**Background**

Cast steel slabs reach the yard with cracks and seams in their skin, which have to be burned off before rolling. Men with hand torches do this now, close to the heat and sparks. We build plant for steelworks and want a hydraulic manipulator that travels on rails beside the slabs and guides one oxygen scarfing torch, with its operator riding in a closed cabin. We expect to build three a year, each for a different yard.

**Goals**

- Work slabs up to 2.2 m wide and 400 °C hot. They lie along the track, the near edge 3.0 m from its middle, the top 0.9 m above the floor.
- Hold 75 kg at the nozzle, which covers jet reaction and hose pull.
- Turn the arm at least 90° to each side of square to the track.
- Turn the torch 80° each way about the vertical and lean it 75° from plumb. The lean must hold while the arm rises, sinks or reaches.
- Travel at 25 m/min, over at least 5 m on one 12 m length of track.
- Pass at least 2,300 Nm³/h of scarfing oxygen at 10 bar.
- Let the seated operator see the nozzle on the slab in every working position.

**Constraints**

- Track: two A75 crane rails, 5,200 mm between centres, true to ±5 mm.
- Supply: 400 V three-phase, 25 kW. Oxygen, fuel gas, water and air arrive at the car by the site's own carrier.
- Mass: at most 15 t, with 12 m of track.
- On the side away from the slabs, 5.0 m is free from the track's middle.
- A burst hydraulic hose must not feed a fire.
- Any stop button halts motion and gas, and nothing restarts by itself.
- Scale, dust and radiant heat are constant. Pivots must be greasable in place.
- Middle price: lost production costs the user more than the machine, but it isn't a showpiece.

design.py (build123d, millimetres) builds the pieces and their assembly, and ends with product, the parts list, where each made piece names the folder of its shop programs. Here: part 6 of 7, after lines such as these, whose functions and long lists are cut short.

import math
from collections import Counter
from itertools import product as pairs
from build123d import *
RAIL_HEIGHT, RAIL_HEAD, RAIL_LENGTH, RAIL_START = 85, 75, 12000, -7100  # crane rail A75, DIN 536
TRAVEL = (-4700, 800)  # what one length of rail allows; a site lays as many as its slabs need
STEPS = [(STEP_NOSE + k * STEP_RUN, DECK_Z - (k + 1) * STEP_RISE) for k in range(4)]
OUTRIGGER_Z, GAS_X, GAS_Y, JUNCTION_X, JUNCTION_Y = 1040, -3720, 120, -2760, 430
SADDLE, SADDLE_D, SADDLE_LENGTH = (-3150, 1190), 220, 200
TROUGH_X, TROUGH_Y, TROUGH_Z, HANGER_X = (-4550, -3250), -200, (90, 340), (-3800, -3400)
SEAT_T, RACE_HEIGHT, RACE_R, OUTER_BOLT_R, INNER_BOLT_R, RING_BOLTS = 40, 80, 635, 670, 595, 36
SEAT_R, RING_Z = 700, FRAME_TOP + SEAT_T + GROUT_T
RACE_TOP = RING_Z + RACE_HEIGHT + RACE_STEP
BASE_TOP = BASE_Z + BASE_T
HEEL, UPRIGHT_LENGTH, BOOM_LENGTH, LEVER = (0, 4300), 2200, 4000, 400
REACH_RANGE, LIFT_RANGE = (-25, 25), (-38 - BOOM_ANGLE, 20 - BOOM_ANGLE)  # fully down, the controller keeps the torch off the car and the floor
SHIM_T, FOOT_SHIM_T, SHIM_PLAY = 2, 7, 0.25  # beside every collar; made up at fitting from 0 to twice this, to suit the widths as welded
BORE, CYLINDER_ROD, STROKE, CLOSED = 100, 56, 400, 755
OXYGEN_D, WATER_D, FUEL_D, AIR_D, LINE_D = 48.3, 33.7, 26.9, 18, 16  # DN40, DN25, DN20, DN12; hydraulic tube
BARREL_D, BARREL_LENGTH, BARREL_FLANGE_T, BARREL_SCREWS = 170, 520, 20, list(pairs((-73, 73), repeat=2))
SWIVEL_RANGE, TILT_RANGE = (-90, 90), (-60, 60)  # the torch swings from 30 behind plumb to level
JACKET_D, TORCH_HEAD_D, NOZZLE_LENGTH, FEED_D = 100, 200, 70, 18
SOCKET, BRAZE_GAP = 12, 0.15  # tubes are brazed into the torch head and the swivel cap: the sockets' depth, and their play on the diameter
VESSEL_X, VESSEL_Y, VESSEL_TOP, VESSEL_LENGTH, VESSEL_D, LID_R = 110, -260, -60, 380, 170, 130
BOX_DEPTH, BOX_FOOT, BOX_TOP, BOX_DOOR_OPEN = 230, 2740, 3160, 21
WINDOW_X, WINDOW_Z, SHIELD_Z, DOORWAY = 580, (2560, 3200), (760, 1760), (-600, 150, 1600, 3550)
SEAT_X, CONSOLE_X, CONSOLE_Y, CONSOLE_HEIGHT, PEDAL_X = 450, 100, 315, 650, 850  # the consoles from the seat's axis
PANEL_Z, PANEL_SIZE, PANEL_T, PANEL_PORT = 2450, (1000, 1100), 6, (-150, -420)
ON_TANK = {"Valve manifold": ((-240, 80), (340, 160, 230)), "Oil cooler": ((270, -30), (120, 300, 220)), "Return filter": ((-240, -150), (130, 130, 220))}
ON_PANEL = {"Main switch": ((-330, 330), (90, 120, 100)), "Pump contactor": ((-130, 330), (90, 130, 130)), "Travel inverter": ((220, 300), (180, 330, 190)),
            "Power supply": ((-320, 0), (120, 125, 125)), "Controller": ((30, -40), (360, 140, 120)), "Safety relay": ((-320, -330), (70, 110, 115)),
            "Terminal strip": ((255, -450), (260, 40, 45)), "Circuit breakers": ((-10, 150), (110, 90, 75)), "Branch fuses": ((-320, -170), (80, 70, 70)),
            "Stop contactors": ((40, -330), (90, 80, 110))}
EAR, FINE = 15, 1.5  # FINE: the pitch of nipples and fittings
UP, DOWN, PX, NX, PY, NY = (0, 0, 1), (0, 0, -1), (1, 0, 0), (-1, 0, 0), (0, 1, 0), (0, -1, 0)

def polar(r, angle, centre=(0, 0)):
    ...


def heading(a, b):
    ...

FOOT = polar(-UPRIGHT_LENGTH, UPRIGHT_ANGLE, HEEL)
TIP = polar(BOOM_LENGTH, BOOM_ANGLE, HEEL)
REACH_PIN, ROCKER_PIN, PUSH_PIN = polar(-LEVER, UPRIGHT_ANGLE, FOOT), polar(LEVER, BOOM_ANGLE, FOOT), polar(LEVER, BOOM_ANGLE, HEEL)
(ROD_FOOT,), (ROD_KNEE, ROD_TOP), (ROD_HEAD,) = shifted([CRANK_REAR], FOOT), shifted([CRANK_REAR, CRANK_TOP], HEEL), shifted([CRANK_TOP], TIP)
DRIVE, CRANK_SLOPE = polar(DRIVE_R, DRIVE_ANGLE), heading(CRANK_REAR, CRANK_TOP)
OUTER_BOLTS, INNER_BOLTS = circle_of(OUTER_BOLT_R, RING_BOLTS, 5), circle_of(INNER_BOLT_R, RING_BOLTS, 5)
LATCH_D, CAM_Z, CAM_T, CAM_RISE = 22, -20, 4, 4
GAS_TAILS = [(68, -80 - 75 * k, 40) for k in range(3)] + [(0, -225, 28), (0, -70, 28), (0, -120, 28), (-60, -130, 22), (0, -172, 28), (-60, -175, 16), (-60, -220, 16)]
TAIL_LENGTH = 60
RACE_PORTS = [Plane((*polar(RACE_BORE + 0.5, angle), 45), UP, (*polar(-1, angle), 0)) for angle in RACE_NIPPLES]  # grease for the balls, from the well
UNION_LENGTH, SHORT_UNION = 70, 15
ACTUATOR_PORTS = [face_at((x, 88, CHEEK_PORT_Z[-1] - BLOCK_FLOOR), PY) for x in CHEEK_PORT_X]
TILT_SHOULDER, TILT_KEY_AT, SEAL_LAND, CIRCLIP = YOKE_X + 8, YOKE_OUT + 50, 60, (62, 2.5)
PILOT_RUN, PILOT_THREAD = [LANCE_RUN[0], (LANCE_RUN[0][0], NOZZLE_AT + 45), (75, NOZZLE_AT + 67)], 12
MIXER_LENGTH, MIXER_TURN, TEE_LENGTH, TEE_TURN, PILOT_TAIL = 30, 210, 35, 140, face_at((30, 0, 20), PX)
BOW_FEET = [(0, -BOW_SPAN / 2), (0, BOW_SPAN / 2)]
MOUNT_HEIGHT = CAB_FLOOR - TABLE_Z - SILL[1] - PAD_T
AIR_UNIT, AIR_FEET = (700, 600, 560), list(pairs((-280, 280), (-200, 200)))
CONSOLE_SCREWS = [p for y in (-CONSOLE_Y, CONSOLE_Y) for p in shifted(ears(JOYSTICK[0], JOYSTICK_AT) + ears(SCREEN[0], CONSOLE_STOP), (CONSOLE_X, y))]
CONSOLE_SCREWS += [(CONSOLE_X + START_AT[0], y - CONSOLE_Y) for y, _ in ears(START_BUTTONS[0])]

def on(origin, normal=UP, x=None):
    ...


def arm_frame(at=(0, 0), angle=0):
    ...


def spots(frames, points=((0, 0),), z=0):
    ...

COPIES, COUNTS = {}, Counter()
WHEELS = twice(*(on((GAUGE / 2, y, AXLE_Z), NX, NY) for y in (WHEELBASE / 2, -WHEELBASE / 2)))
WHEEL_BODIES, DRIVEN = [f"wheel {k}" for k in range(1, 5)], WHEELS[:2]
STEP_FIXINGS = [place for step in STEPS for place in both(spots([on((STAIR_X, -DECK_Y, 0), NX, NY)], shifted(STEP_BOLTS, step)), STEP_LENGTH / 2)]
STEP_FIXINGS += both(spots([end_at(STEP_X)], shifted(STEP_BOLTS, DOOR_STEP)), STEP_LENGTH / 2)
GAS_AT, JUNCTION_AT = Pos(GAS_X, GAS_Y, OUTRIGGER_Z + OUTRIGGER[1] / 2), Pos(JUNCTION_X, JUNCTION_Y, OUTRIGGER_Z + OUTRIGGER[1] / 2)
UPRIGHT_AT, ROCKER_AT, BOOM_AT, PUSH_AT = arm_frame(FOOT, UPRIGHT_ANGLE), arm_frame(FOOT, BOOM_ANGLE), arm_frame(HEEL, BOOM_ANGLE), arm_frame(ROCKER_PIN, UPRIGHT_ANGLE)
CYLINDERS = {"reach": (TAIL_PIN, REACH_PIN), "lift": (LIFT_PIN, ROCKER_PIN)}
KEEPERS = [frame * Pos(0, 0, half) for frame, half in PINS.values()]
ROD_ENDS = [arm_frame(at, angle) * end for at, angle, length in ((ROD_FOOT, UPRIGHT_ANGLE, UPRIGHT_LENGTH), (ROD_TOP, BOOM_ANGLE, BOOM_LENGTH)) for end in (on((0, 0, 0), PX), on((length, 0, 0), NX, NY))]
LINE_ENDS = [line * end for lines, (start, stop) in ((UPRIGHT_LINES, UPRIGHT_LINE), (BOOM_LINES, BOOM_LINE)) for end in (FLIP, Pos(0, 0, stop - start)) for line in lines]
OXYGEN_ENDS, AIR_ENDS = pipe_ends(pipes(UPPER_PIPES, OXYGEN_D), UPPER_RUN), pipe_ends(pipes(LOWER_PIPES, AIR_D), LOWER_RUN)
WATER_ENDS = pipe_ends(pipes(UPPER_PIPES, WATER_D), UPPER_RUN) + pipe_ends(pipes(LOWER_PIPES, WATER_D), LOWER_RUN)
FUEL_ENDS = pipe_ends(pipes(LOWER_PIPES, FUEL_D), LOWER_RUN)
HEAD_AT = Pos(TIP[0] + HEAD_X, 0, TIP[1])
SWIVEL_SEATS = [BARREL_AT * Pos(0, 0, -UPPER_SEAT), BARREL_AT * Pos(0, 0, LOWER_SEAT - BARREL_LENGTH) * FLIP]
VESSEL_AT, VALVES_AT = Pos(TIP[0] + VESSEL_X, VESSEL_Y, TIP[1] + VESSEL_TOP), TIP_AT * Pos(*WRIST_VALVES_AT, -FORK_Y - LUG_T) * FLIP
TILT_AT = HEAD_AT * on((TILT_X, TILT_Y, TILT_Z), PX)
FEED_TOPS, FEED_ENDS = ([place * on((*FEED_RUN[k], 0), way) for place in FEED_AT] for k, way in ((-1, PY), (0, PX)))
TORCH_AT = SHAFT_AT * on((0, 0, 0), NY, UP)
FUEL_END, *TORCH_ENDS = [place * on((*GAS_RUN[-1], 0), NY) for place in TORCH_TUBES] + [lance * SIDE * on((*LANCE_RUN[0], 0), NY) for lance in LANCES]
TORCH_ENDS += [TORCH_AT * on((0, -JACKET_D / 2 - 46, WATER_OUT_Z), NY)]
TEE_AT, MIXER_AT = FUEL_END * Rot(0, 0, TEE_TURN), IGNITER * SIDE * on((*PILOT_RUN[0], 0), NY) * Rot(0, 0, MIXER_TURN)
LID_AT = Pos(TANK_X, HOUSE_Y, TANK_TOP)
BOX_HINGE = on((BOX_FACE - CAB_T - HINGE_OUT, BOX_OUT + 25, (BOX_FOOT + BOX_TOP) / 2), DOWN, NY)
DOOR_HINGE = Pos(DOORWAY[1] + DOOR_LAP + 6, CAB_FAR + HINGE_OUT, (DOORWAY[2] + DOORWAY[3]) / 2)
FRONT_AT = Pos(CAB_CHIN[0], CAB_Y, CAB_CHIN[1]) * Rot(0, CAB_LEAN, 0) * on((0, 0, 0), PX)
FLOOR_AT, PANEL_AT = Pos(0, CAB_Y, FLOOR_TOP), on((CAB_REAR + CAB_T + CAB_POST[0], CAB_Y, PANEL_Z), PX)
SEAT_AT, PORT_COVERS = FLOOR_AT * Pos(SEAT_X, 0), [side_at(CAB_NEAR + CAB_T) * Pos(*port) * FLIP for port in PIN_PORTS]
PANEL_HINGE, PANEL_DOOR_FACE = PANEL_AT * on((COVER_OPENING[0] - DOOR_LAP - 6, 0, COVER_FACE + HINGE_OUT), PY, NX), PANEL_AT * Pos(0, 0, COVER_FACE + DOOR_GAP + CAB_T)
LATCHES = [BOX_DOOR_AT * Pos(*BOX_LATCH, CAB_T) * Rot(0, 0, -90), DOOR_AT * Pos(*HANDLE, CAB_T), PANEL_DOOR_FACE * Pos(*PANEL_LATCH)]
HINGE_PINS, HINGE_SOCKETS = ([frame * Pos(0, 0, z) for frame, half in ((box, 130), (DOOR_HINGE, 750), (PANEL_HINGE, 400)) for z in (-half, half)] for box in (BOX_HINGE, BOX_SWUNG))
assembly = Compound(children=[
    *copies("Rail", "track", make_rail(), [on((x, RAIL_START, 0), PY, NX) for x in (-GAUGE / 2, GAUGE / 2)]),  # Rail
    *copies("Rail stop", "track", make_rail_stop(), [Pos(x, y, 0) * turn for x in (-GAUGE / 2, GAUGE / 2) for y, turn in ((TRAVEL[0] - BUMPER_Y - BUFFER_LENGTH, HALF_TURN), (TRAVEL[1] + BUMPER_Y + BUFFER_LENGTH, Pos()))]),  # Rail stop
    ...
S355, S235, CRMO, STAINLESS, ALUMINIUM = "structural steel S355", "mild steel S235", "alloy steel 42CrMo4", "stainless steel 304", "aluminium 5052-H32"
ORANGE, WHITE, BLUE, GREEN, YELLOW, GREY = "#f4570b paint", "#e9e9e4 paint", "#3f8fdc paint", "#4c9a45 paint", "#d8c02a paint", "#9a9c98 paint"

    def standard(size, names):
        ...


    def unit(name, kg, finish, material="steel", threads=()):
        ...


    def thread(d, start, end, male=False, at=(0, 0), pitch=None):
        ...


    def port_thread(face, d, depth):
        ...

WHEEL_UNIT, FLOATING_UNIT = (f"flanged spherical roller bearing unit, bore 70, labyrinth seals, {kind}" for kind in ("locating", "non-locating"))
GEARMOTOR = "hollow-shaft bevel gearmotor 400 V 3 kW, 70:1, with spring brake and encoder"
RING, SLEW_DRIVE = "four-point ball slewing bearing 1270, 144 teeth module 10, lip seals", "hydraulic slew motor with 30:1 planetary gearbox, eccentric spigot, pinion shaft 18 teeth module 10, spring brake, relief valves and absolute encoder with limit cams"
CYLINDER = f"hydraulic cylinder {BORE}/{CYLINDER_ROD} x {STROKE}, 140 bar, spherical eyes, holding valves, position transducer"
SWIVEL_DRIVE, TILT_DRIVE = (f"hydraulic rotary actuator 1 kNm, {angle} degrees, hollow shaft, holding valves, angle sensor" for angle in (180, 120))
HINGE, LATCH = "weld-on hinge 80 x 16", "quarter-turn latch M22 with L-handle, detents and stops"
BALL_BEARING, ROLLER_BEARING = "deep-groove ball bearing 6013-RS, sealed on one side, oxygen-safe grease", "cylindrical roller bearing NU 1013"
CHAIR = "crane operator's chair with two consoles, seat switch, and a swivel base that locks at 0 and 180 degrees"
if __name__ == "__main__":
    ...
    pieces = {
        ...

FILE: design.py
        **standard("ISO4762 M12x45", "Screw M12x45"),
        **standard("ISO4762 M12x60", "Barrel screw"),
        **standard("ISO4762 M16x40", "Screw M16x40"),
        **standard("ISO4762 M20x110", "Torque screw"),
        **standard("ISO4762 M20x120", "Race screw"),
        **standard("ISO4026 M6x6", "Purge plug"),  # set with an oxygen-safe sealant
        **standard("ISO4026 M6x10", "Lance screw"),
        **standard("ISO7380 M8x16", "Button screw M8x16"),
        **standard("ISO4017 M8x16", "Bolt M8x16"),
        **standard("ISO4017 M8x80", "Shield bolt"),
        **standard("ISO4017 M10x25", "Bolt M10x25"),
        **standard("ISO4017 M12x20", "Mount bolt"),
        **standard("ISO4017 M12x25", "Bolt M12x25"),
        **standard("ISO4017 M12x30", "Bolt M12x30"),
        **standard("ISO4017 M16x55", "Foot bolt"),
        **standard("ISO2338 10x30", "Dowel"),
        **standard("ISO4032 M6", "Amplifier nut"),
        **standard("ISO4032 M8", "Shield nut"),
        **standard("ISO4032 M12", "Nut M12"),
        **standard("ISO7040 M20", "Rod nut"),
        **{name: {"bought": f"ORING {bore}x3", "material": "rubber FKM"} for name, bore in (("Cap seal", SEAL_LAND), ("Flange seal", 61), ("Jet seal", 57), ("Inner nozzle seal", 101), ("Middle nozzle seal", 143), ("Outer nozzle seal", 181))},
        "Rail": unit("crane rail A75 DIN 536, 12 m", 674, "#4a4038 paint"),
        "Rail stop": unit("clamp-on rail end stop for A75", 40, "#4a4038 paint"),
        "Reflector": unit("clamp-on laser reflector 200 wide for A75", 6, "#b9bab2 paint"),
        "Buffer": unit("rubber buffer 125 x 100, M16 stud", 1.8, "black rubber", threads=[thread(16, 0, -18, True)]),
        "Travel sensor": unit("laser distance sensor 24 V with end-of-travel outputs, in a guard", 3, ORANGE),
        "Axle key": unit("parallel key DIN 6885 A 20 x 12 x 100", 0.18, "steel"),
        "Stub key": unit("parallel key DIN 6885 A 14 x 9 x 80", 0.08, "steel"),
        "Wheel bearing": unit(WHEEL_UNIT, 7, "dark grey paint"),
        "Wheel bearing ring": unit(WHEEL_UNIT, 3.5, "steel"),
        "Floating bearing": unit(FLOATING_UNIT, 7, "dark grey paint"),
        "Floating bearing ring": unit(FLOATING_UNIT, 3.5, "steel"),
        "Travel gearmotor": unit(GEARMOTOR, 105, "#3c5a78 paint"),
        "Travel output": unit(GEARMOTOR, 15, "steel"),
        "Stair tread": unit("grating stair tread DIN 24531, 700 x 270, galvanised", 6.5, "zinc steel"),
        "Gas station": unit("gas and water station with hose tails: filters, solenoid valves 24 V (two in series for each gas, spring shut), regulators, pressure and flow switches, "
                            "non-return valves, flashback arresters, hand valves for cooling water and purge air", 55, "brass"),
        "Junction box": unit("terminal box IP65, 400 V 63 A", 7, "#b9bab2 paint"),
        "Outer race": unit(RING, 200, "steel"),
        "Inner race": unit(RING, 220, "steel", threads=[thread(20, RACE_TOP - RING_Z, RACE_TOP - RING_Z - 50, at=at) for at in INNER_BOLTS] + [port_thread(port, 16, 14) for port in RACE_PORTS]),
        **{name: unit("epoxy chocking grout for slewing rings, poured", kg, "#c87a2a plastic", "epoxy resin") for name, kg in (("Seat grout", 2.4), ("Race grout", 2.3))},
        **{f"{name} shim": unit(f"set of shim rings DIN 988, 70 x 90, {t} thick in all", 0.02 * t, "steel") for name, t in (("Foot", FOOT_SHIM_T), ("Pin", SHIM_T))},
        "Foot bearing": unit("spherical plain bearing GE 70 ES-2RS, 70 x 105 x 49", 1.5, "steel"),
        "Slew drive": unit(SLEW_DRIVE, 75, "dark grey paint"),
        "Slew output": unit(SLEW_DRIVE, 28, "steel"),
        "Grease nipple": unit("button-head grease nipple DIN 3404 M16 x 1.5", 0.04, "zinc steel", threads=[thread(16, 0, -10, True, pitch=FINE)]),
        "Gear nozzle": unit("open-gear grease nozzle M16 x 1.5 with button-head nipple, tube 10 x 172", 0.12, "zinc steel", threads=[thread(16, 0, -10, True, pitch=FINE)]),
        "Grease bolt": unit("greaseable hexagon bolt M16 x 1.5 x 35 with nipple", 0.09, "zinc steel", threads=[thread(16, 0, -35, True, pitch=FINE)]),
        **{f"{name} liner": unit(f"slit rubber pipe grommet for {d} tube", 0.02, "black rubber", "rubber EPDM") for name, d in (("Oxygen", OXYGEN_D), ("Water", WATER_D), ("Fuel", FUEL_D), ("Air", AIR_D))},
        "Line clamp": unit("twin pipe clamp DIN 3015, 16 mm, with weld plate", 0.25, "zinc steel"),
        "Feed clamp": unit("triple pipe clamp DIN 3015, 26.9 mm, with weld plate", 0.6, "zinc steel"),
        "Cylinder barrel": unit(CYLINDER, 38, ORANGE),
        "Cylinder rod": unit(CYLINDER, 18, "chrome"),
        "Rod end": unit("rod end SA 30, M30 x 2", 1, "zinc steel", threads=[thread(30, 48, 110, True, pitch=2)]),
        "Rod lock nut": unit("thin nut ISO 8675 M30 x 2", 0.11, "zinc steel", threads=[thread(30, 0, 15, pitch=2)]),
        "Oxygen union": unit("socket-weld hose union DN40 for 48.3 pipe, stainless with brass nut, degreased", 0.9, "brass", STAINLESS),
        "Water union": unit("socket-weld hose union DN25 for 33.7 pipe, stainless with brass nut, degreased", 0.5, "brass", STAINLESS),
        "Fuel union": unit("socket-weld hose union DN20 for 26.9 pipe, stainless with left-hand brass nut", 0.35, "brass", STAINLESS),
        "Air union": unit("cutting-ring hose union 18 L, 24 degree cone", 0.2, "stainless steel"),
        **{f"{name} ferrule": unit(f"crimp ferrule for {size} oxygen hose", kg, "#2f66c8 paint", "aluminium") for name, size, kg in (("Oxygen", "DN40", 0.07), ("Heating", "DN25", 0.05))},
        "Line union": unit("cutting-ring hose union 16 S, 24 degree cone", 0.15, "stainless steel"),
        "Feed union": unit("short socket-weld hose union DN20 for 26.9 pipe, stainless with brass nut, degreased", 0.25, "brass", STAINLESS),
        "Tube union": unit("short cutting-ring hose union 18 L, degreased", 0.15, "stainless steel"),
        "Suction valve": unit("socket-weld ball valve DN40 with hose tail", 2, "zinc steel"),
        "Drain cock": unit("ball valve with cutting ring 18 L", 0.5, "zinc steel"),
        "Cable clamp": unit("triple cable clamp with weld plate", 0.6, "black plastic"),
        "Branch union": unit("weld-on branch outlet DN50 x DN32 with hose union, stainless, degreased", 0.7, "stainless steel", STAINLESS),
        "Purge orifice": unit("orifice screw M6 x 6, bore 0.8", 0.001, "brass", "brass", [thread(6, 0, -6, True)]),
        "Igniter": unit("pilot burner tube 18 with spark gap and flame rod inside, bent to order", 0.6, "stainless steel", STAINLESS,
                        [thread(FEED_D, PILOT_RUN[0][1] + PILOT_THREAD, PILOT_RUN[0][1], True, (PILOT_RUN[0][0], 0), FINE)]),
        "Pilot mixer": unit("self-aspirating pilot burner head 1 kW, with gas jet, ignition socket and earth terminal", 0.2, "brass", "brass", [thread(FEED_D, -PILOT_THREAD, 0, pitch=FINE)]),
        "Fuel tee": unit("cutting-ring hose tee 18 L with 6 L branch, degreased", 0.2, "stainless steel"),
        "Burner control": unit("ignition transformer and flame relay 24 V, IP65", 0.6, "dark grey paint"),
        "Wrist valves": unit("valve block with two size 6 proportional valves 24 V", 7, "dark grey paint"),
        "Swivel actuator": unit(SWIVEL_DRIVE, 22, "dark grey paint", threads=[thread(12, 0, 25, at=at) for at in BARREL_SCREWS] + [port_thread(port, 14, 15) for port in ACTUATOR_PORTS]),
        "Port extension": unit("long stud coupling M14 x 1.5 with soft seal, 24 degree cone 8 S", 0.16, "zinc steel", threads=[thread(14, 0, -12, True, pitch=FINE)]),
        "Swivel output": unit(SWIVEL_DRIVE, 5, "steel"),
        "Tilt actuator": unit(TILT_DRIVE, 10, "#aaa595 paint"),
        "Tilt output": unit(TILT_DRIVE, 5, "steel"),
        "Swivel cup": unit("taper roller bearing 32016 X", 0.4, "steel"),
        "Swivel cone": unit("taper roller bearing 32016 X", 0.9, "steel"),
        "Tilt ball bearing": unit(BALL_BEARING, 0.28, "steel"),
        "Ball bearing ring": unit(BALL_BEARING, 0.16, "steel"),
        "Tilt roller bearing": unit(ROLLER_BEARING, 0.32, "steel"),
        "Roller bearing ring": unit(ROLLER_BEARING, 0.16, "steel"),
        "Circlip": {**unit("circlip DIN 471 65 x 2.5", 0.02, "blackened steel", "spring steel"), "flexible": True},
        "Spindle seal": unit("shaft seal DIN 3760 95 x 125 x 12", 0.1, "black rubber", "rubber FKM"),
        "Tilt seal": unit("V-ring VA-140", 0.03, "black rubber", "rubber FKM"),
        "Spindle nut": unit("shaft nut KM 15, M75 x 2", 0.35, "steel", threads=[thread(75, 0, 13, pitch=2)]),
        "Lock washer": unit("lock washer MB 15", 0.035, "steel"),
        "Tilt nipple": unit("funnel grease nipple DIN 3405 M6", 0.003, "zinc steel", threads=[thread(6, 0, -6, True)]),
        "Powder air valve": unit("hand needle valve with tee, M16 x 1.5", 0.15, "stainless steel", threads=[thread(16, 0, -10, True, pitch=FINE)]),
        "Air filter": unit("in-line air filter with metal bowl and steel weld bracket", 0.4, "#b8862e paint"),
        "Powder injector": unit("iron powder injector M20 x 1.5", 0.4, "brass", threads=[thread(20, 0, -10, True, pitch=FINE)]),
        "Hatch handle": unit("bow handle 12 x 100, M6", 0.13, "chrome", threads=[thread(6, 0, 12, at=at) for at in BOW_FEET]),
        "House mesh": unit("welded wire mesh, pitch 34, galvanised, cut to size", 8, "zinc steel"),
        "Hinge pin": unit(HINGE, 0.1, ORANGE),
        "Hinge socket": unit(HINGE, 0.07, ORANGE),
        "Valve amplifier": unit("fieldbus station with five proportional valve amplifiers and sensor inputs, 24 V 12 A", 2, "light grey plastic", "ABS"),
        "Breather": unit("tank filler breather M20 x 1.5", 0.3, "black plastic", threads=[thread(20, 0, -10, True, pitch=FINE)]),
        "Valve manifold": unit("manifold with three size 6 proportional valves, relief and unloading valve 24 V", 45, "dark grey paint"),
        "Oil cooler": unit("brazed plate heat exchanger 8 kW, for hydraulic fluid and cooling water", 10, "stainless steel"),
        "Return filter": unit("tank-top return filter 10 micron with leakage port, level and temperature switch", 4, "aluminium"),
        "Pump set": unit("motor 400 V 15 kW with piston pump 55 l/min, 140 bar, for water-glycol", 165, "#3c5a78 paint"),
        "Cabin mount": unit("rubber-metal mount 75 x 25, M12", 0.4, "black rubber", threads=[thread(12, 0, -14, True), thread(12, MOUNT_HEIGHT, MOUNT_HEIGHT - 14)]),
        "Side pane": unit("toughened safety glass 8 mm, tinted", 9.5, "#35504c glass", "glass"),
        "Door pane": unit("toughened safety glass 8 mm", 5.5, "clear", "glass"),
        "Front pane": unit("laminated heat-resistant glass 12 mm, tinted", 47, "#35504c glass", "glass"),
        "Shield pane": unit("tinted toughened heat shield glass 8 mm", 19.5, "#3a3524 glass", "glass"),
        "Pane edging": unit("silicone glazing channel for 8 mm glass, turned round the corners", 0.15, "black silicone", "silicone"),
        "Latch housing": unit(LATCH, 0.04, "chrome", threads=[thread(LATCH_D, 0, CAM_Z + CAM_T, True, pitch=FINE)]),
        "Latch handle": unit(LATCH, 0.2, "black plastic", threads=[thread(6, CAM_Z + 0.2, CAM_Z + 12)]),
        "Latch nut": unit("thin nut M22 x 1.5", 0.01, "zinc steel", threads=[thread(LATCH_D, 0, 5, pitch=FINE)]),
        "Latch cam": unit("latch cam 45 with lead-in, square 8", 0.04, "zinc steel"),
        "Door cam": unit("latch cam 45 with lead-in and inside lever 150, square 8", 0.5, "zinc steel"),
        "Panel cam": unit("latch cam 45 with lead-in, grip 10, square 8", 0.04, "zinc steel"),
        "Lid hinge": unit("weld-on butt hinge 70 x 60", 0.15, ORANGE),
        "Lid latch": unit("weld-on toggle latch", 0.2, "zinc steel"),
        "Eye bolt": unit("eye bolt DIN 580 M12", 0.18, "zinc steel", threads=[thread(12, 0, -20.5, True)]),
        "Air rail": unit("slotted mounting rail 30 x 8, galvanised, 260 long", 0.4, "zinc steel"),
        "Door seal": unit("self-adhesive sponge rubber strip 15 x 6, 2.7 m", 0.05, "black foam", "foam"),
        "Box seal": unit("self-adhesive sponge rubber strip 15 x 6, 0.95 m", 0.02, "black foam", "foam"),
        "Panel seal": unit("self-adhesive sponge rubber strip 15 x 7, 1.75 m", 0.04, "black foam", "foam"),
        "Earth lug": unit("cable lug 16 mm2 for M6", 0.01, "tin", "copper"),
        "Air conditioner": unit("crane cabin air conditioner 400 V 2 kW", 110, "#2a2624 paint", threads=[thread(8, 0, 20, at=at) for at in AIR_FEET]),
        "Seat base": unit(CHAIR, 25, "black paint"),
        "Seat": unit(CHAIR, 55, "black plastic", threads=[thread(4, CONSOLE_HEIGHT, CONSOLE_HEIGHT - 10, at=at) for at in CONSOLE_SCREWS]),
        "Pedal": unit("foot switch 24 V for the scarfing oxygen", 1.5, YELLOW),
        "Joystick": unit("three-axis joystick 24 V with enabling grip", 0.8, "black plastic", "ABS"),
        "Stop button": unit("two-channel emergency stop button 24 V", 0.2, "red plastic", "ABS"),
        "Start buttons": unit("three push buttons 24 V in a case: reset, pump start, pump stop", 0.2, "light grey plastic", "ABS"),
        "Screen": unit("operator panel 7 inch, 24 V", 1, "black plastic", "ABS"),
        "Main switch": unit("lockable main switch with fuses 400 V 63 A, shaft and knob", 1, "light grey plastic", "ABS"),
        "Circuit breakers": unit("three circuit breakers 400 V: 20 A, 10 A, 6 A", 1, "light grey plastic", "ABS"),
        "Pump contactor": unit("motor starter 400 V 15 kW with breaker and mirror contact, coil 24 V", 1.5, "light grey plastic", "ABS"),
        "Travel inverter": unit("frequency inverter 400 V 7.5 kW with heat sink and fan, safe torque off and brake output", 6, "dark grey plastic", "ABS"),
        "Power supply": unit("power supply 400 V to 24 V 40 A", 1.6, "aluminium"),
        "Controller": unit("programmable controller 24 V with fieldbus, input and relay output modules", 2, "dark grey plastic", "ABS"),
        "Safety relay": unit("two-channel safety relay 24 V, 4 x 8 A, with monitored manual reset", 0.4, "yellow plastic", "ABS"),
        "Branch fuses": unit("four fuse terminals 24 V: 4 A, 4 A, 10 A, 15 A", 0.2, "light grey plastic", "PA6"),
        "Stop contactors": unit("two four-pole contactors 32 A with mirror contacts, coils 24 V", 1.2, "light grey plastic", "ABS"),
        "Terminal strip": unit("terminal strip 24 V, 48 poles", 0.6, "light grey plastic", "PA6"),
        "Box grommet": unit("cable grommet for a 22 hole", 0.005, "black rubber", "rubber EPDM"),
        "Floor plug": unit("blanking plug for a 40 hole in 8 mm plate", 0.01, "black rubber", "rubber EPDM"),
        "House grommet": unit("cable grommet for a 130 hole in 3 mm sheet", 0.04, "black rubber", "rubber EPDM"),
        "Cabin grommet": unit("split multi-cable gland for a 130 hole in 4 mm sheet, 8 cables", 0.15, "black rubber", "rubber EPDM"),
        "Panel grommet": unit("split multi-cable gland for a 130 hole in 6 mm sheet, 8 cables", 0.18, "black rubber", "rubber EPDM"),
        "Cover grommet": unit("split multi-cable gland for a 70 hole in 2 mm sheet, 3 cables", 0.04, "black rubber", "rubber EPDM"),
        "Board spacer": unit("nylon spacer 6 x 3.2 x 8", 0.001, "white plastic", "PA6"),
    }

    def chosen(names):
        """The copies that a list of names stands for: a piece's name for all of its copies, or single copies."""
        return [copy for name in names.split(", ") for copy in (COPIES[name] if name in COPIES else [COPIES[name.rpartition("-")[0]][int(name.rpartition("-")[2]) - 1]])]

    def joined(kind, names, others):
        """A join wherever a copy of the first list touches one of the second on the same body."""
        found = {}
        for (a, body, _, one), (b, other_body, _, other) in pairs(chosen(names), chosen(others)):
            if a != b and body == other_body and (b, a) not in found and near(a, one, b, other):
                found[a, b] = [a, b, kind]
        return list(found.values())

    boxes = {}

    def near(a, one, b, other, gap=0.8):
        p, q = (boxes.get(name) or boxes.setdefault(name, shape.bounding_box(optimal=False)) for name, shape in ((a, one), (b, other)))
        return all(low - gap < high for low, high in zip((*p.min, *q.min), (*q.max, *p.max))) and one.distance_to(other) < gap

    # MAG welds on steel, TIG on stainless; the mesh is tacked
    WELDS = [
        ("Cross beam, Edge beam, Wheel cheek, Bumper plate, Sensor bracket", "End carriage"), ("Ring tie, Middle joist, End joist, Ring seat", "Cross beam, Edge beam"), ("Ring seat", "Ring tie"),
        ("Carriage cap", "End carriage"), ("Beam cap", "Cross beam, Edge beam"), ("Post cap", "Mast arm"), ("Upright cap", "Upright tube"), ("Sill cap, Mount pad", "Cabin sill"),
        ("Bumper plate", "Wheel cheek"), ("Race packer", "Ring seat, Race flange"), ("Cable clamp", "Cross beam, Foot cheek"), ("Trough hanger", "Gas outrigger, Hose trough"), ("Skirt gusset, Stair gusset", "Edge beam, Middle joist, End joist, Middle skirt, Corner skirt, Stair skirt, Side skirt, Supply skirt"),
        ("Side skirt, Supply skirt", "Corner skirt, Stair skirt"), ("Gas outrigger, Box outrigger", "Middle joist, Outrigger cap"), ("Saddle flange", "Gas outrigger, Hose saddle"),
        ("Mast", "Edge beam, Mast arm, Mast brace"), ("Mast arm", "Mast brace, Mast strut"), ("Mast strut", "Side skirt"), ("Stringer", "Stair foot"),
        ("Front base", "Rear base"), ("Table rim-1, Table rib, Foot cheek, Tail lug, Race flange", "Front base, Rear base"), ("Table rim-2", "Rear base"), ("Table rim-3", "Front base"),
        ("Table rim", "Table rim, Index lug, Near table top, Far table top"),
        ("Foot cheek", "Table rib, Well wall, Rod shelf"), ("Tail tie", "Tail lug"), ("Well lug", "Well wall"), ("Rod lug", "Rod shelf"),
        ("Upright tube", "Upright lever, Upright fork, Line clamp, Lashing lug"), ("Upright lever", "Foot tube"), ("Hub", "Upright fork, Rocker plate"), ("Rocker tie", "Rocker plate"),
        ("Push tube", "Push eye, Push tie"), ("Crank bar", "Crank cheek, Crank lug"), ("Rod plug", "Rear rod, Top rod"),
        ("Heel web, Main web", "Heel flange, Main flange, Boom diaphragm, Boom boss, Nut plate"), ("Heel web", "Main web"), ("Main flange", "Heel flange, Line clamp"),
        ("Comb strap", "Comb foot, Stay foot"), ("Stay saddle, Stay cap, Stay foot", "Comb stay"), ("Stay saddle", "Comb foot"), ("Stay gusset", "Comb stay, Stay foot"),
        ("Oxygen union, Water union, Fuel union", "Oxygen pipe, Heating pipe, Water pipe, Fuel pipe"), ("Feed union", "Fuel feed, Heating feed, Water feed, Purge loop"), ("Branch union, Loop cap", "Oxygen loop"),
        ("Head cheek", "Head back, Head wall, Head floor, Vessel bracket"), ("Head back", "Head lug, Head floor"), ("Barrel flange", "Swivel barrel"), ("Vessel shell", "Vessel bracket, Vessel floor, Vessel flange, Air filter"),
        ("Yoke plate", "Feed clamp"), ("Oxygen tube, Water jacket", "Torch flange"), ("Torch head", "Oxygen tube, Water jacket"),
        ("Water jacket", "Water outlet, Lance lug, Tube lug"),
        ("Skid", "House post, House rear wall, House inner wall, House front wall, Tank end, Tank gusset"), ("House post", "House fascia"), ("Hatch hook", "House hatch"),
        ("House inner wall", "House front wall, House rear wall"), ("House baffle", "House rear wall, House inner wall, House fascia"), ("House mesh", "House fascia, House inner wall"),
        ("Box hood", "House rear wall, Box floor, Box frame"), ("Hinge pin", "Box frame, Cabin door side, Panel cover"), ("Hinge socket", "Box door, Cabin door, Panel door"),
        ("Tank shell", "Tank end, Tank lid, Suction stub, Drain stub, Hand hole flange"), ("Tank end", "Tank lid, Tank gusset"), ("Suction valve", "Suction stub"),
        ("Cabin sill", "Cabin bearer, Step bracket"), ("Cabin floor", "Cabin post, Cabin front side, Cabin rear side, Cabin door side, Cabin rear wall, Mount pocket"), ("Pocket roof", "Mount pocket"),
        ("Cabin post", "Roof bow, Cabin front side, Cabin rear side, Cabin door side, Mounting panel"), ("Cabin rear wall", "Cabin rear side, Cabin door side, Overhang back, Air bracket, Return duct"),
        ("Cabin front wall", "Cabin front side, Shield arm"), ("Shield frame", "Shield arm, Pane bar"), ("Cabin roof", "Cabin front side, Cabin rear side, Cabin door side"),
        ("Overhang side", "Overhang back, Cabin rear side, Cabin door side, Air flashing, Air stay"), ("Overhang back", "Supply duct, Lid latch"), ("Lid hinge", "Cabin roof, Overhang roof"),
        ("Air case", "Air floor, Grille lug, Air flashing, Air stay"), ("Air floor", "Air bracket, Grille lug"),
        ("Line clamp, Air rail", "Air bracket"), ("Panel cover", "Cover end"), ("Lashing lug", "Cabin rear side"), ("Door stile", "Cabin door, Stile cap"), ("Handle foot", "Grab handle, Cabin door, Cabin door side"),
    ]
    LINERS = "Oxygen liner, Water liner, Fuel liner, Air liner"
    joins = [join for names, others in WELDS for join in joined("weld", names, others)] + [
        *joined("braze", "Oxygen loop, Purge loop", "Swivel cap"),
        # Silver-brazed by torch, once the jacket is welded all round
        *joined("solder", "Gas tube, Water inlet", "Torch head"),
        *joined("press", "Wheel, Floating wheel, Wheel bearing ring, Floating bearing ring", "Driven axle, Idler axle"),
        *joined("press", "Bush", "Foot tube, Hub, Push eye, Boom boss"),
        *joined("press", "Foot bearing", "Foot boss"),
        *joined("press", "Swivel cup, Spindle seal", "Swivel barrel"),
        *joined("press", "Dowel-1, Dowel-2, Dowel-4, Dowel-5, Dowel-6", "Swivel spindle, Yoke cheek, Right yoke cheek"),
        *joined("press", "Dowel-3", "Tilt actuator"),
        *joined("press", "Hatch peg", "House post"),
        # Rubber rings are sprung into grooves and holes, or stretched over what they sit on
        *joined("press", "Cap seal, Tilt seal", "Swivel cap, Tilt shaft"),
        *joined("press", "Box grommet, House grommet, Cabin grommet, Panel grommet, Cover grommet", "Box floor, House rear wall, House inner wall, Cabin rear wall, Mounting panel, Panel cover"),
        *joined("press", "Floor plug", "Cabin floor"),
        *joined("press", LINERS, "Oxygen pipe, Heating pipe, Water pipe, Fuel pipe, Air pipe"),
        *joined("press", "Tilt ball bearing, Tilt roller bearing", "Yoke cheek, Right yoke cheek"),
        *joined("press", "Swivel cone, Ball bearing ring, Roller bearing ring", "Swivel spindle, Tilt shaft"),
        *joined("snap", "Circlip", "Tilt shaft"),
        *joined("clamp", "Rail stop, Reflector", "Rail"),
        *joined("clamp", "Line clamp, Feed clamp", "Upright line, Boom line, Fuel feed, Heating feed, Water feed"),
        # On the 16 and 18 tubes, a union's nut drives a cutting ring into the tube, and can be undone
        *joined("crimp", "Air union, Line union", "Air pipe, Upright line, Boom line"),
        *joined("crimp", "Tube union, Fuel tee, Drain cock", "Lance, Gas tube, Water inlet, Water outlet, Drain stub"),
        *joined("crimp", "Oxygen ferrule, Heating ferrule", "Oxygen union, Water union"),
        *joined("glue", "Seat grout, Race grout", "Ring seat, Race flange"),
        *joined("glue", "Side pane, Front pane, Door pane, Roof lining, Front lining", "Cabin front side, Cabin front wall, Cabin door, Cabin roof"),
        *joined("glue", "Door seal, Box seal, Panel seal", "Cabin door side, Box frame, Panel cover"),
    ]

    bodies = {}
    for name, body, _, _ in (copy for known in COPIES.values() for copy in known):
        bodies.setdefault(body, []).append(name)

    def point(frame, x=0, y=0, z=0):
        return [round(v, 3) for v in (frame * Pos(x, y, z)).position]

    def way(frame, direction=UP):
        return [round(v, 6) for v in (frame * Pos(*direction)).position - frame.position]

    def hinge(name, carrier, body, at, axis=NY, limits=None, **more):
        return {"name": name, "type": "hinge", "on": carrier, "moves": body, "at": [at[0], 0, at[1]] if len(at) == 2 else at, "axis": axis, **({"range": limits} if limits else {}), **more}

    def cylinder(name):
        anchor, eye = CYLINDERS[name]
        out = math.dist(anchor, eye) - CLOSED
        return [hinge(f"{name} anchor", "turret", f"{name} barrel", anchor),
                {"name": f"{name} stroke", "type": "slide", "on": f"{name} barrel", "moves": f"{name} piston", "at": [eye[0], 0, eye[1]], "axis": way(arm_frame(anchor, heading(anchor, eye)), PX), "range": [-out, STROKE - out]}]

    joints = [
        {"name": "travel", "type": "slide", "on": "track", "moves": "car", "at": [0, 0, RAIL_HEIGHT], "axis": PY, "range": TRAVEL, "lifts_off": True},
        *(hinge(body, "car", body, point(wheel), NX) for body, wheel in zip(WHEEL_BODIES, WHEELS)),
        hinge("slew", "car", "turret", [0, 0, RING_Z + RACE_HEIGHT / 2], UP, (-110, 110)),
        hinge("pinion", "turret", "pinion", [*DRIVE, BASE_TOP], UP),
        hinge("reach", "turret", "upright", FOOT, PY, REACH_RANGE),
        hinge("lift", "turret", "rocker", FOOT, NY, LIFT_RANGE),
        hinge("heel", "upright", "boom", HEEL),
        hinge("push rod", "rocker", "push rod", ROCKER_PIN),
        hinge("crank", "upright", "crank", HEEL),
        hinge("rear rod", "turret", "rear rod", ROD_FOOT),
        hinge("top rod", "crank", "top rod", ROD_TOP),
        hinge("levelling", "boom", "head", TIP),
        *cylinder("reach"),
        *cylinder("lift"),
        hinge("swivel", "head", "wrist", point(SWIVEL_SEATS[1]), UP, SWIVEL_RANGE),
        hinge("tilt", "wrist", "torch", point(TILT_AT), NX, TILT_RANGE),
        hinge("box door", "turret", "box door", point(BOX_HINGE), UP, (-BOX_DOOR_OPEN, 186.1), holds_by="hand"),
        hinge("cabin door", "turret", "cabin door", point(DOOR_HINGE), DOWN, (0, 177.8), after={"cabin latch": 90}, holds_by=["Door cam-1", "Cabin door side-1"]),
        hinge("panel door", "turret", "panel door", point(PANEL_HINGE), DOWN, (0, 93.8), after={"panel latch": 90}, holds_by=["Panel cam-1", "Panel cover-1"]),
        hinge("seat", "turret", "seat", point(SEAT_AT, z=320), UP, (0, 180), holds_by=["Seat base-1", "Seat-1"]),
        *(hinge(f"{door} latch", f"{door} door", f"{door} latch", point(latch), way(latch, DOWN), limits, holds_by=[f"Latch housing-{k}", f"Latch handle-{k}"])
          for k, door, latch, limits in zip((1, 2, 3), ("box", "cabin", "panel"), LATCHES, ((-90, 0), (0, 90), (0, 90)))),
    ]
    loops = [{"between": between, "at": [at[0], 0, at[1]], "axis": NY} for between, at in (
        (["push rod", "boom"], PUSH_PIN), (["rear rod", "crank"], ROD_KNEE), (["top rod", "head"], ROD_HEAD), (["reach piston", "upright"], REACH_PIN), (["lift piston", "rocker"], ROCKER_PIN))]

    def put(names, direction=UP, travel=600):
        """One step for each copy, from a direction of the product."""
        return [{"put": [name], "from": direction, "travel": travel} for name, *_ in chosen(names)]

    def fit(names, travel=200, direction=UP):
        """One step for each copy, from a direction of its own."""
        return [{"put": [name], "from": way(place, direction), "travel": travel} for name, _, place, _ in chosen(names)]

    def together(names, direction=UP, travel=600):
        return [{"put": [name for name, *_ in chosen(names)], "from": direction, "travel": travel}]

    def first(names):
        return [{"put": [name for name, *_ in chosen(names)]}]

    def poured(name):
        return [{"put": [f"{name}-1"], "in_place": "poured"}]

    def led(names, *path):
        return [{"put": [name], "path": path} for name, *_ in chosen(names)]

    def group(name, steps, direction=UP, travel=3000, path=None):
        return [{"group": name, "steps": steps}, {"put": [f"@{name}"], **({"path": path} if path else {"from": direction, "travel": travel})}]

    def through_door(names, lift=(0, 0, 0)):
        """One step for each copy that is carried in by the cabin's doorway."""
        steps = []
        for name, _, place, _ in chosen(names):
            x, _, z = place.position + Vector(lift)
            moves = [lift, (round(sum(DOORWAY[:2]) / 2 - x), 0, 0), (0, 0, max(0, round(DOORWAY[2] + 50 - z))), (0, 1500, 0)]
            steps.append({"put": [name], "path": list(filter(any, moves))})
        return steps

    def numbers(name, *ks):
        return ", ".join(f"{name}-{k}" for k in ks)

    def keeper(k):
        frame = KEEPERS[k - 1]
        return led(f"Keeper-{k - 1}" if k > 1 else "Foot keeper", [12 * v for v in way(frame, NY)], [40 * v for v in way(frame)]) + fit(numbers("Keeper bolt", 2 * k - 1, 2 * k), 40)

    WHEEL_NAMES = ["Wheel-1", "Floating wheel-1", "Wheel-2", "Floating wheel-2"]

    def wheel_set(k):
        frame, axle_name = WHEELS[k - 1], f"Driven axle-{k}" if k < 3 else f"Idler axle-{k - 2}"
        steps = put(WHEEL_NAMES[k - 1], DOWN) + group(f"axle {k}", first(axle_name) + fit(f"Wheel key-{k}", 30), way(frame), 700)
        for name, side in (("Wheel bearing", UP), ("Floating bearing", DOWN)):
            steps += together(f"{name}-{k}, {name} ring-{k}", way(frame, side), 400)
        return steps

    def rod(name, k):
        ends = (2 * k - 1, 2 * k)
        return first(name) + fit(numbers("Rod plug", *ends), 80, DOWN) + [
            step for n in ends for step in group(f"rod end {n}", first(f"Rod end-{n}") + fit(f"Rod lock nut-{n}", 80), way(ROD_ENDS[n - 1], DOWN), 80)]

    def lined(names):
        """Each pipe is laid into the combs with its three liners and its welded unions."""
        steps = []
        for name, *_ in chosen(names):
            unions = [step for union, _, _ in joined("weld", "Oxygen union, Water union, Fuel union", name) for step in fit(union, 60)]
            steps += group(name, first(name) + [{"put": [a], "along": b} for a, b, _ in joined("press", LINERS, name)] + unions, BOOM_UP, 1200)
        return steps

    def rod_bolt(k):
        return fit(f"Rod bolt-{k}", 90) + fit(f"Rod washer-{k}, Rod nut-{k}", 40)

    def door(name, k, cam, fittings, *path):
        hinges = [step for n in (2 * k - 1, 2 * k) for step in together(f"Hinge pin-{n}, Hinge socket-{n}", way(HINGE_PINS[n - 1], PY), 100)]
        latch = together(f"Latch housing-{k}, Latch handle-{k}", way(LATCHES[k - 1]), 40) + fit(f"Latch nut-{k}, {cam}", 30, DOWN) + fit(f"Latch screw-{k}", 20)
        return group(name, first(name) + fittings + latch, path=path) + hinges

    def slid(names, along):
        """In from the torch's side, then toward its nozzle."""
        return [{"put": [name], "path": [[-along * v for v in TORCH_OUT], [200 * v for v in way(place, PX)]]} for name, _, place, _ in chosen(names)]

    BOOM_UP, UPRIGHT_UP, TORCH_OUT = way(BOOM_AT, PY), way(UPRIGHT_AT, PX), way(TORCH_AT)
    car = [
        *first("End carriage"), *put("Cross beam, Edge beam, Ring tie, Middle joist, End joist, Ring seat"), *fit("Carriage cap, Beam cap", 30), *put("Wheel cheek, Bumper plate, Sensor bracket, Cable clamp-1, Cable clamp-2", DOWN),
        *fit("Skirt gusset, Stair gusset", 300, PX), *put("Middle skirt, Corner skirt, Stair skirt, Side skirt, Supply skirt"), *put("Mast"), *put("Mast brace", NX), *put("Mast strut, Mast arm"),
        *fit("Gas outrigger, Box outrigger"), *fit("Post cap, Outrigger cap", 30), *fit("Saddle flange-1, Hose saddle, Saddle flange-2"), *put("Trough hanger", PY, 80), *put("Hose trough", NY), *put(numbers("Race packer", 1, 2, 3)),
        *(step for k in range(1, 5) for step in wheel_set(k)), *fit("Bearing screw", 60), *fit("Motor key", 30),
        *(step for k in (1, 2) for step in together(f"Travel gearmotor-{k}, Travel output-{k}", way(WHEELS[k - 1]), 400)), *fit("Torque screw", 130),
        *fit(numbers("End plate", *range(1, 9)), 30), *fit("End screw, Buffer, Rail sweep, Sweep bolt", 60), *fit("Travel sensor", 30), *fit("Sensor screw", 30),
    ]
    STAIR_STEPS, DOOR_STEP_BOLTS = range(1, len(STEPS) + 1), range(4 * len(STEPS) + 1, len(STEP_FIXINGS) + 1)
    stair = [*first("Stair foot"), *put("Stringer", NY), *put(numbers("Stair tread", *STAIR_STEPS), NY), *(step for name in ("Tread bolt", "Tread nut") for step in fit(numbers(name, *range(1, DOOR_STEP_BOLTS[0])), 40))]
    table = [
        *first("Front base"), *put("Rear base", NX), *put("Race flange, " + numbers("Race packer", 4, 5, 6), DOWN), *put("Foot cheek, Table rib"), *put("Cable clamp-3", DOWN),
        *group("tail anchor", first("Tail tie") + put("Tail lug-1", NY) + put("Tail lug-2", PY)), *group("well", first("Well lug") + put("Well wall-1", NX) + put("Well wall-2", PX)), *group("rod anchor", first("Rod shelf") + put("Rod lug")),
        *(step for k, angle in enumerate((90, 210, 330), 1) for step in put(f"Table rim-{k}", [*polar(1, angle), 0])), *put("Index lug", NY), *put("Near table top, Far table top", UP, 1200),
        *(step for k, side, other in ((1, NY, PY), (2, PY, NY)) for step in group(f"foot boss {k}", first(f"Foot boss-{k}") + put(f"Foot bearing-{k}", other, 80), side, 80)), *fit("Foot bolt", 80),
        *together("Cylinder barrel-2, Cylinder rod-2", UP, 1500), *led("Anchor pin-2", (0, 125, 0), (0, 0, -400)), *keeper(3),
    ]
    upright = [*first("Upright tube"), *fit("Upright cap", 30), *(step for k, side in ((1, NY), (2, PY)) for step in put(f"Upright lever-{k}, Upright fork-{k}", side)),
               *put("Line clamp-1, Line clamp-2", NY), *put("Upright line", UPRIGHT_UP, 1800), *fit(numbers("Line union", 1, 2, 3, 4), 30),
               *put("Foot tube", NY), *fit("Hub-1, Hub-2"), *fit("Lashing lug-1, Lashing lug-2", 50, PY), *fit(numbers("Bush", 1, 2, 3, 4))]
    rocker = [*first("Rocker tie"), *put("Rocker plate-1", NY), *put("Rocker plate-2", PY), *fit("Hub-3, Hub-4"), *fit("Bush-5, Bush-6")]
    push_rod = [*first("Push tube"), *put("Push tie", PX), *fit("Push eye", 200, NX), *fit(numbers("Bush", 7, 8, 9, 10))]
    boom = [*first("Heel web-2"), *put("Main web-2", PY), *put("Nut plate-2, Nut plate-4, Boom diaphragm, Heel flange, Main flange", NY),
            *(step for web, k in (("Heel web-1", 1), ("Main web-1", 3)) for step in group(web, first(web) + put(f"Nut plate-{k}", PY), NY, 600)), *put("Boom boss", NY), *put(numbers("Line clamp", 3, 4, 5, 6), BOOM_UP),
            *fit(numbers("Bush", *range(11, 17))), *fit("Boom line", 3200), *fit(numbers("Line union", 5, 6, 7, 8), 30)]
    crank = [*first("Crank bar"), *put("Crank lug-1, Crank cheek-1", NY), *put("Crank lug-2, Crank cheek-2", PY)]
    rear_comb = [*first("Comb foot-2"), *put("Comb strap-1", NY), *put("Comb strap-2", PY), *group("stays", first("Comb stay") + fit("Stay cap", 30, DOWN) + fit("Stay foot", 30) + fit("Stay gusset", 120, NY), NX), *put("Stay saddle, Comb foot-1", BOOM_UP)]
    front_comb = [*first("Comb foot-3"), *put("Comb strap-3", NY), *put("Comb strap-4", PY)]
    torch = [*first("Oxygen tube"), *fit("Torch head"), *fit("Water jacket", 500, DOWN), *fit("Torch flange", 200, DOWN), *fit("Lance lug", 200, PX), *fit("Water outlet"),
             *slid("Gas tube, Water inlet", 2 * SOCKET), *slid("Tube lug", 80),
             *group("nozzle", first("Nozzle") + fit("Jet seal, Inner nozzle seal, Middle nozzle seal, Outer nozzle seal", 30, DOWN), TORCH_OUT, 200), *fit("Nozzle nut"),
             *put("Lance, Igniter", TORCH_OUT), *fit("Lance screw, Tube union, Fuel tee, Pilot mixer", 30), *fit("Flange seal", 30, DOWN)]
    tilt = [*first("Tilt shaft"), *fit("Tilt seal"), *group("left cheek", first("Yoke cheek") + fit("Dowel-4, Dowel-5"), NX, 300), *group("right cheek", first("Right yoke cheek") + fit("Dowel-6"), PX, 300),
            *together("Tilt ball bearing, Ball bearing ring", PX, 200), *together("Tilt roller bearing, Roller bearing ring", NX, 200), *fit("Circlip"),
            *fit("Stub key-2", 30), *group("tilt drive", first("Tilt actuator, Tilt output") + fit("Dowel-3", 40, DOWN), NX, 200), *fit("Actuator screw", 170), *fit("Tilt nipple", 20)]
    oxygen_inlet = [*first("Swivel cap"), *put("Purge loop, Oxygen loop", PX), *fit("Feed union-7, Loop cap, Branch union"), *put("Cap seal", NX, 60), *fit("Purge plug, Purge orifice", 20)]
    spindle = [*first("Swivel barrel"), *put("Barrel flange"), *fit("Swivel cup"), *put("Swivel cone-2, Spindle seal", DOWN, 60), *group("shaft", first("Swivel spindle") + put("Dowel-1, Dowel-2", DOWN, 40), DOWN, 800),
               *put("Swivel cone-1, Lock washer, Spindle nut", UP, 250), *fit("Stub key-1", 30)]
    head = [
        *first("Head floor"), *put("Head back, Head wall"), *put("Head cheek-1", NY), *put("Head cheek-2", PY), *put("Head lug", NX),
        *group("vessel", first("Vessel shell") + put("Vessel bracket, Vessel flange") + put("Vessel floor", DOWN) + put("Air filter", NX), NY, 400),
        *group("spindle", spindle, DOWN, 400), *together("Swivel actuator, Swivel output"), *fit("Barrel screw, Port extension", 80), *fit("Head lid, Lid screw, Wrist valves, Burner control, Valve screw", 40),
        *fit("Vessel gasket, Vessel lid, Vessel bolt, Powder air valve, Powder injector", 40),
        *group("yoke", first("Yoke plate") + put("Feed clamp-1") + put("Fuel feed, Heating feed, Water feed", NX) + put("Feed clamp-2") + fit(numbers("Feed union", *range(1, 7)), 30), DOWN, 400), *fit("Yoke screw", 60),
        *group("tilt", tilt, DOWN, 400), *fit("Cheek screw", 60), *group("oxygen inlet", oxygen_inlet, PX, 600), *fit("Cap screw", 70), *group("torch", torch, TORCH_OUT, 300), *fit("Torch screw", 50),
    ]
    power_unit = [
        *first("Skid"), *put("House post"), *group("tank", first("Tank shell") + put("Suction stub, Drain stub", DOWN, 50) + put("Tank end-1", PX) + put("Tank end-2", NX) + put("Tank lid") + fit("Hand hole flange, Suction valve, Drain cock", 30), UP, 2000), *put("Tank gusset-1", PX), *put("Tank gusset-2", PY),
        *put("House inner wall", PY), *put("House rear wall, Box hood", NX), *put("Box floor", DOWN), *put("Box frame", NX), *put("Mesh ledge, House front wall", PX), *fit("Wall bolt", 30),
        *group("heat shield", first("Heat shield") + fit("Shield bolt", 90) + fit("Shield post", 90, DOWN), PX, 300), *fit("Shield nut", 20, DOWN),
        *put("House fascia", NY), *put("House baffle, House mesh"), *led("Box grommet", (0, 0, 80), (-400, 0, 0)), *fit("House grommet", 15), *fit("Hand hole gasket, Hand hole cover, Hand hole bolt", 30),
    ]
    panel_cover = [*first("Panel cover"), *put("Cover end-1", PY), *put("Cover end-2", NY), *door("Panel door", 3, "Panel cam", [], (0, -20, 0), (300, 0, 0)), *fit("Panel seal", 600, PY), *fit("Cover grommet", 15)]
    cabin = [
        *first("Cabin floor"), *put("Cabin post, Roof bow, Mount pocket, Pocket roof"), *put("Mounting panel", PX, 100), *put("Cabin rear wall", NX), *fit("Cabin grommet, Panel grommet", 15),
        *put("Cabin rear side, Cabin front side-1", NY), *put("Cabin door side, Cabin front side-2", PY), *put("Cabin front wall, Shield arm, Shield frame, Pane bar", PX),
        *put("Overhang back", NX), *put("Overhang side-1", NY), *put("Overhang side-2", PY), *put("Cabin roof, Overhang roof, Lid hinge"), *put("Lid latch, Return duct, Air bracket, Air floor, Air case, Line clamp-7", NX), *put("Air stay, Air flashing, Air rail, Lashing lug-3", NY), *put("Handle foot-3, Handle foot-4, Grab handle-2", PY),
        *led("Supply duct", (0, 0, -150), (0, -1000, 0)), *fit("Grille lug"), *fit("Eye bolt, Eye nut", 30), *put("Air grille-1", NY), *put("Air conditioner, Air grille-2", PY, 1400), *fit("Air screw, Grille screw", 40),
        *led("Side pane-1", (0, 300, 0), (1500, 0, 0)), *led("Side pane-2", (0, -300, 0), (1500, 0, 0)), *through_door("Front pane"), *through_door("Port cover", (0, 100, 0)), *fit("Port screw", 20),
        *group("shield pane", first("Shield pane") + fit("Pane edging", 40, PX), way(FRONT_AT), 300), *fit("Pane strip, Strip screw", 30), *put("Roof lining, Front lining", DOWN, 100),
        *through_door(", ".join(ON_PANEL) + ", Panel screw, Board spacer, Driver board, Board screw, Earth lug-3, Earth screw-3"),
        *group("panel cover", panel_cover, path=[(500, 0, 0), (0, 1500, 0)]), *through_door("Cover screw"),
        *through_door("Pedal, Seat screw-5, Seat screw-6", (0, 0, 100)), {**through_door("Seat", (0, 0, 100))[0], "put": ["Seat base-1", "Seat-1"]},
        *through_door("Joystick, Stop button-1, Start buttons, Screen, Console screw", (0, 0, 500)), *fit(numbers("Seat screw", 1, 2, 3, 4) + ", Floor plug", 30),
    ]

    order = [
        *first("Rail"), *put("Rail stop, Reflector"), *group("car", car), *put("Side deck plate, Mast deck plate, Ring deck plate, Corner deck plate, Rear deck plate", UP, 3000), *fit("Deck screw", 30),
        *group("stair", stair, NY, 1500), *fit("Stair bolt, Earth lug-1, Earth screw-1", 40), *fit("Gas station, Junction box, Supply screw", 300), *fit("Stop button-2, Stop button-3, Button screw", 30),
        *together("Outer race, Inner race"), *fit("Race nipple", 40), *poured("Seat grout"), *fit("Outer race screw"), *group("table", table), *poured("Race grout"), *fit(numbers("Inner race screw", *range(1, 18), *range(20, RING_BOLTS + 1)), 300),
        *led("Inner race screw-18, Inner race screw-19", (0, 0, 130), (280, 0, 0), (0, 0, 1500)), *together("Slew drive, Slew output", UP, 1500), *fit("Drive screw, Gear cover, Gear cover screw, Gear nozzle", 300), *fit("Earth lug-2, Earth screw-2", 30),
        {"put": ["Cylinder barrel-1", "Cylinder rod-1"], "path": [(0, 0, 170), (-1500, 0, 0)]}, *fit("Anchor pin-1"), *keeper(2),
        *group("upright", upright, UPRIGHT_UP), *group("rocker", rocker, path=[(0, 0, 250), (1500, 0, 0)]), *put("Pin shim-1, Pin shim-2, Foot shim", UP, 200), *fit("Foot pin", 600), *keeper(1),
        *put("Eye spacer-1, Eye spacer-2, Eye shim-1, Eye shim-2", way(UPRIGHT_AT, NX), 150), *fit("Reach pin", 500), *keeper(4),
        *group("boom", boom, BOOM_UP), *group("crank", crank), *put("Heel shim", PX, 200), *fit("Heel pin", 500), *keeper(6), *fit("Heel cap, Grease bolt-3", 80),
        *group("push rod", push_rod, path=[(1200, 0, 0), (0, 0, -750), (0, -3000, 0)]), *put("Eye spacer-3, Eye spacer-4, Eye shim-3, Eye shim-4, Pin shim-3, Pin shim-4", PX), *fit("Rocker pin", 500), *keeper(5),
        *put("Pin shim-7, Pin shim-8", UP, 200), *fit("Push pin", 500), *fit("Pin shim-5, Pin shim-6, End plate-9, End plate-10, Grease bolt-1, Grease bolt-2", 60),
        *group("rear rod", rod("Rear rod", 1), NX, 1000), *rod_bolt(1), *rod_bolt(2),
        *group("head", head, PX, 1500), *put("Pin shim-9, Pin shim-10", DOWN, 200), *fit("Tip pin", 500), *keeper(7), *group("top rod", rod("Top rod", 2), BOOM_UP, 1000), *rod_bolt(3), *rod_bolt(4), *fit("Grease nipple", 40),
        *group("rear comb", rear_comb, BOOM_UP), *group("front comb", front_comb, BOOM_UP), *fit("Strap bolt", 40), *lined("Water pipe, Fuel pipe, Air pipe"), *put("Comb middle", BOOM_UP, 1200), *fit("Comb screw"),
        *lined("Oxygen pipe, Heating pipe"), *put("Comb cap", BOOM_UP, 1200), *fit("Comb cap screw"), *fit("Air union, Oxygen ferrule, Heating ferrule", 60),
        *group("power unit", power_unit), *fit("Skid screw", 50), *put("Pump set", NY, 1000), *fit("Pump screw", 50), *led("Valve manifold, Oil cooler, Return filter, Breather", (0, 0, 15), (0, -900, 0)), *fit("Tank screw", 30),
        *fit("Valve amplifier, Amplifier screw", 400), *fit("Amplifier nut", 20), *fit("Hatch peg", 40), *put("House apron", NY),
        *group("hatch", first("House hatch") + put("Hatch hook", PY) + fit("Hatch handle, Handle screw", 40), path=[(0, -6, 0), (0, 0, 20), (0, -600, 0)]), *fit("Apron screw, Hatch screw", 40), *door("Box door", 1, "Latch cam", [], (-600, 0, 0)), *fit("Box seal", 500, PY),
        *group("cabin base", first("Cabin sill") + fit("Sill cap", 30) + put("Cabin bearer, Mount pad") + put("Step bracket", PY), PY, 1500),
        *put("Stair tread-5", PY), *(step for name in ("Tread bolt", "Tread nut") for step in fit(numbers(name, *DOOR_STEP_BOLTS), 40)), *fit("Bearer screw, Cabin mount", 80), *group("cabin", cabin, path=[(0, 0, 20), (0, 2000, 0)]), *through_door("Mount bolt-1, Mount bolt-2", (0, 0, 30)), *fit("Mount bolt-3, Mount bolt-4", 30),
        *door("Cabin door", 2, "Door cam", put("Door stile, Handle foot-1, Handle foot-2, Grab handle-1, Door pane", NY, 200) + fit("Stile cap", 30), (20, 0, 0), (0, 600, 0)), *fit("Door seal", 1400, PY),
    ]

    def cable(d, *route, finish="black rubber"):
        """route: a body's name, then the points on it that the line passes. A frame stands for a port or hole, and its z for the way out of it."""
        stations, body = [], None
        for item in route:
            if isinstance(item, str):
                body = item
            else:
                stations.append((body, item.position if isinstance(item, Location) else Vector(item), item))
        through = []
        for k, (body, at, item) in enumerate(stations):
            if isinstance(item, Location):
                ahead = Vector(way(item, DOWN if k == len(stations) - 1 else UP))
            else:
                ahead = ((at - stations[k - 1][1]).normalized() + (stations[k + 1][1] - at).normalized()).normalized()
            through.append([body, [round(v, 1) for v in at], [round(v, 3) for v in ahead]])
        return {"d": d, "finish": finish, "through": through}

    def moved(points, x=0, y=0, z=0):
        return [(p[0] + x, p[1] + y, p[2] + z) for p in points]

    def side_of(frame, size, normal, along=0, z=40):
        """A port on a side of a bought unit."""
        x, y, _ = normal
        return frame * on((x * size[0] / 2 + abs(y) * along, y * size[1] / 2 + abs(x) * along, z), normal)

    def tank_port(name, *words):
        return side_of(LID_AT * Pos(*ON_TANK[name][0]), ON_TANK[name][1], *words)

    def terminal(name, *words):
        return side_of(PANEL_AT * Pos(*ON_PANEL[name][0], PANEL_T), ON_PANEL[name][1], *words)

    def on_panel(*points):
        return [point(PANEL_AT, *p) for p in points]

    def at_head(*points):
        return [point(HEAD_AT, *p) for p in points]

    def at_torch(*points):
        return [point(TORCH_AT, *p) for p in points]

    # Media: hoses lie in a bight in the trough under the gas station, which pays out over the saddle as the arm slews, and rise to the boom's pipes; short ones lead on from their front ends
    OUTLET = Pos(0, 0, UNION_LENGTH)
    MEDIA = sorted(((rear * OUTLET, front * OUTLET, d) for ends, d in ((OXYGEN_ENDS, 40), (WATER_ENDS, 28), (FUEL_ENDS, 22), (AIR_ENDS, 16)) for rear, front in zip(ends[::2], ends[1::2])),
                   key=lambda line: (-round(line[0].position.Z), -line[0].position.Y))
    REAR_PORTS, FRONT_PORTS, HOSE_D = zip(*MEDIA)
    BIGHT_R, BIGHT_X, BIGHT_Z = 210, TROUGH_X[0] + 290, TROUGH_Z[0] + 40  # the radius of its bends, where it turns back, and the height of its lower run
    BUNDLE = [(y, 20) for y in (33, -9, -51, -88)] + [(y, -20) for y in (35, 5, -22, -49, -73, -91)]

    def bight(y, up, tail):
        x, z = SADDLE
        r = SADDLE_D / 2 + 41 + up
        rise, bend, lower, upper = x - r, BIGHT_R - up, BIGHT_Z + up, BIGHT_Z + 2 * BIGHT_R - up
        return (GAS_AT * on((*tail[:2], -TAIL_LENGTH), DOWN), on((GAS_X + up, y, BIGHT_Z + 3 * BIGHT_R), DOWN), on((GAS_X - BIGHT_R, y, upper), NX), on((BIGHT_X, y, upper), NX),
                on((BIGHT_X - bend, y, lower + bend), DOWN), on((BIGHT_X, y, lower), PX), on((rise - bend, y, lower), PX), on((rise, y, lower + bend)),
                on((rise, y, z)), on((x, y, z + r), PX), on((-2800, y, z + r), PX))

    hoses = [cable(d, "car", *bight(y, up, tail), Pos(-2270, y, 1480) * Rot(0, 60, 0) * Pos(-up, 0), "boom", Pos(-1070, y, 3940) * Rot(0, 13, 0) * Pos(-up, 0), port)
             for port, d, (y, up), tail in zip(REAR_PORTS, HOSE_D, BUNDLE, GAS_TAILS)]
    FEED_INLETS, FEED_OUTLETS, LINE_PORTS = (spots(ends, z=SHORT_UNION) for ends in (FEED_TOPS, FEED_ENDS, LINE_ENDS))
    FUEL_IN, HEAT_IN, WATER_IN, POWDER_IN, SPRAY_IN, WATER_OUT = TEE_AT * Pos(0, 0, TEE_LENGTH), *spots(TORCH_ENDS, z=SHORT_UNION)
    INJECTOR = VESSEL_AT * Pos(0, 0, -VESSEL_LENGTH - 10)
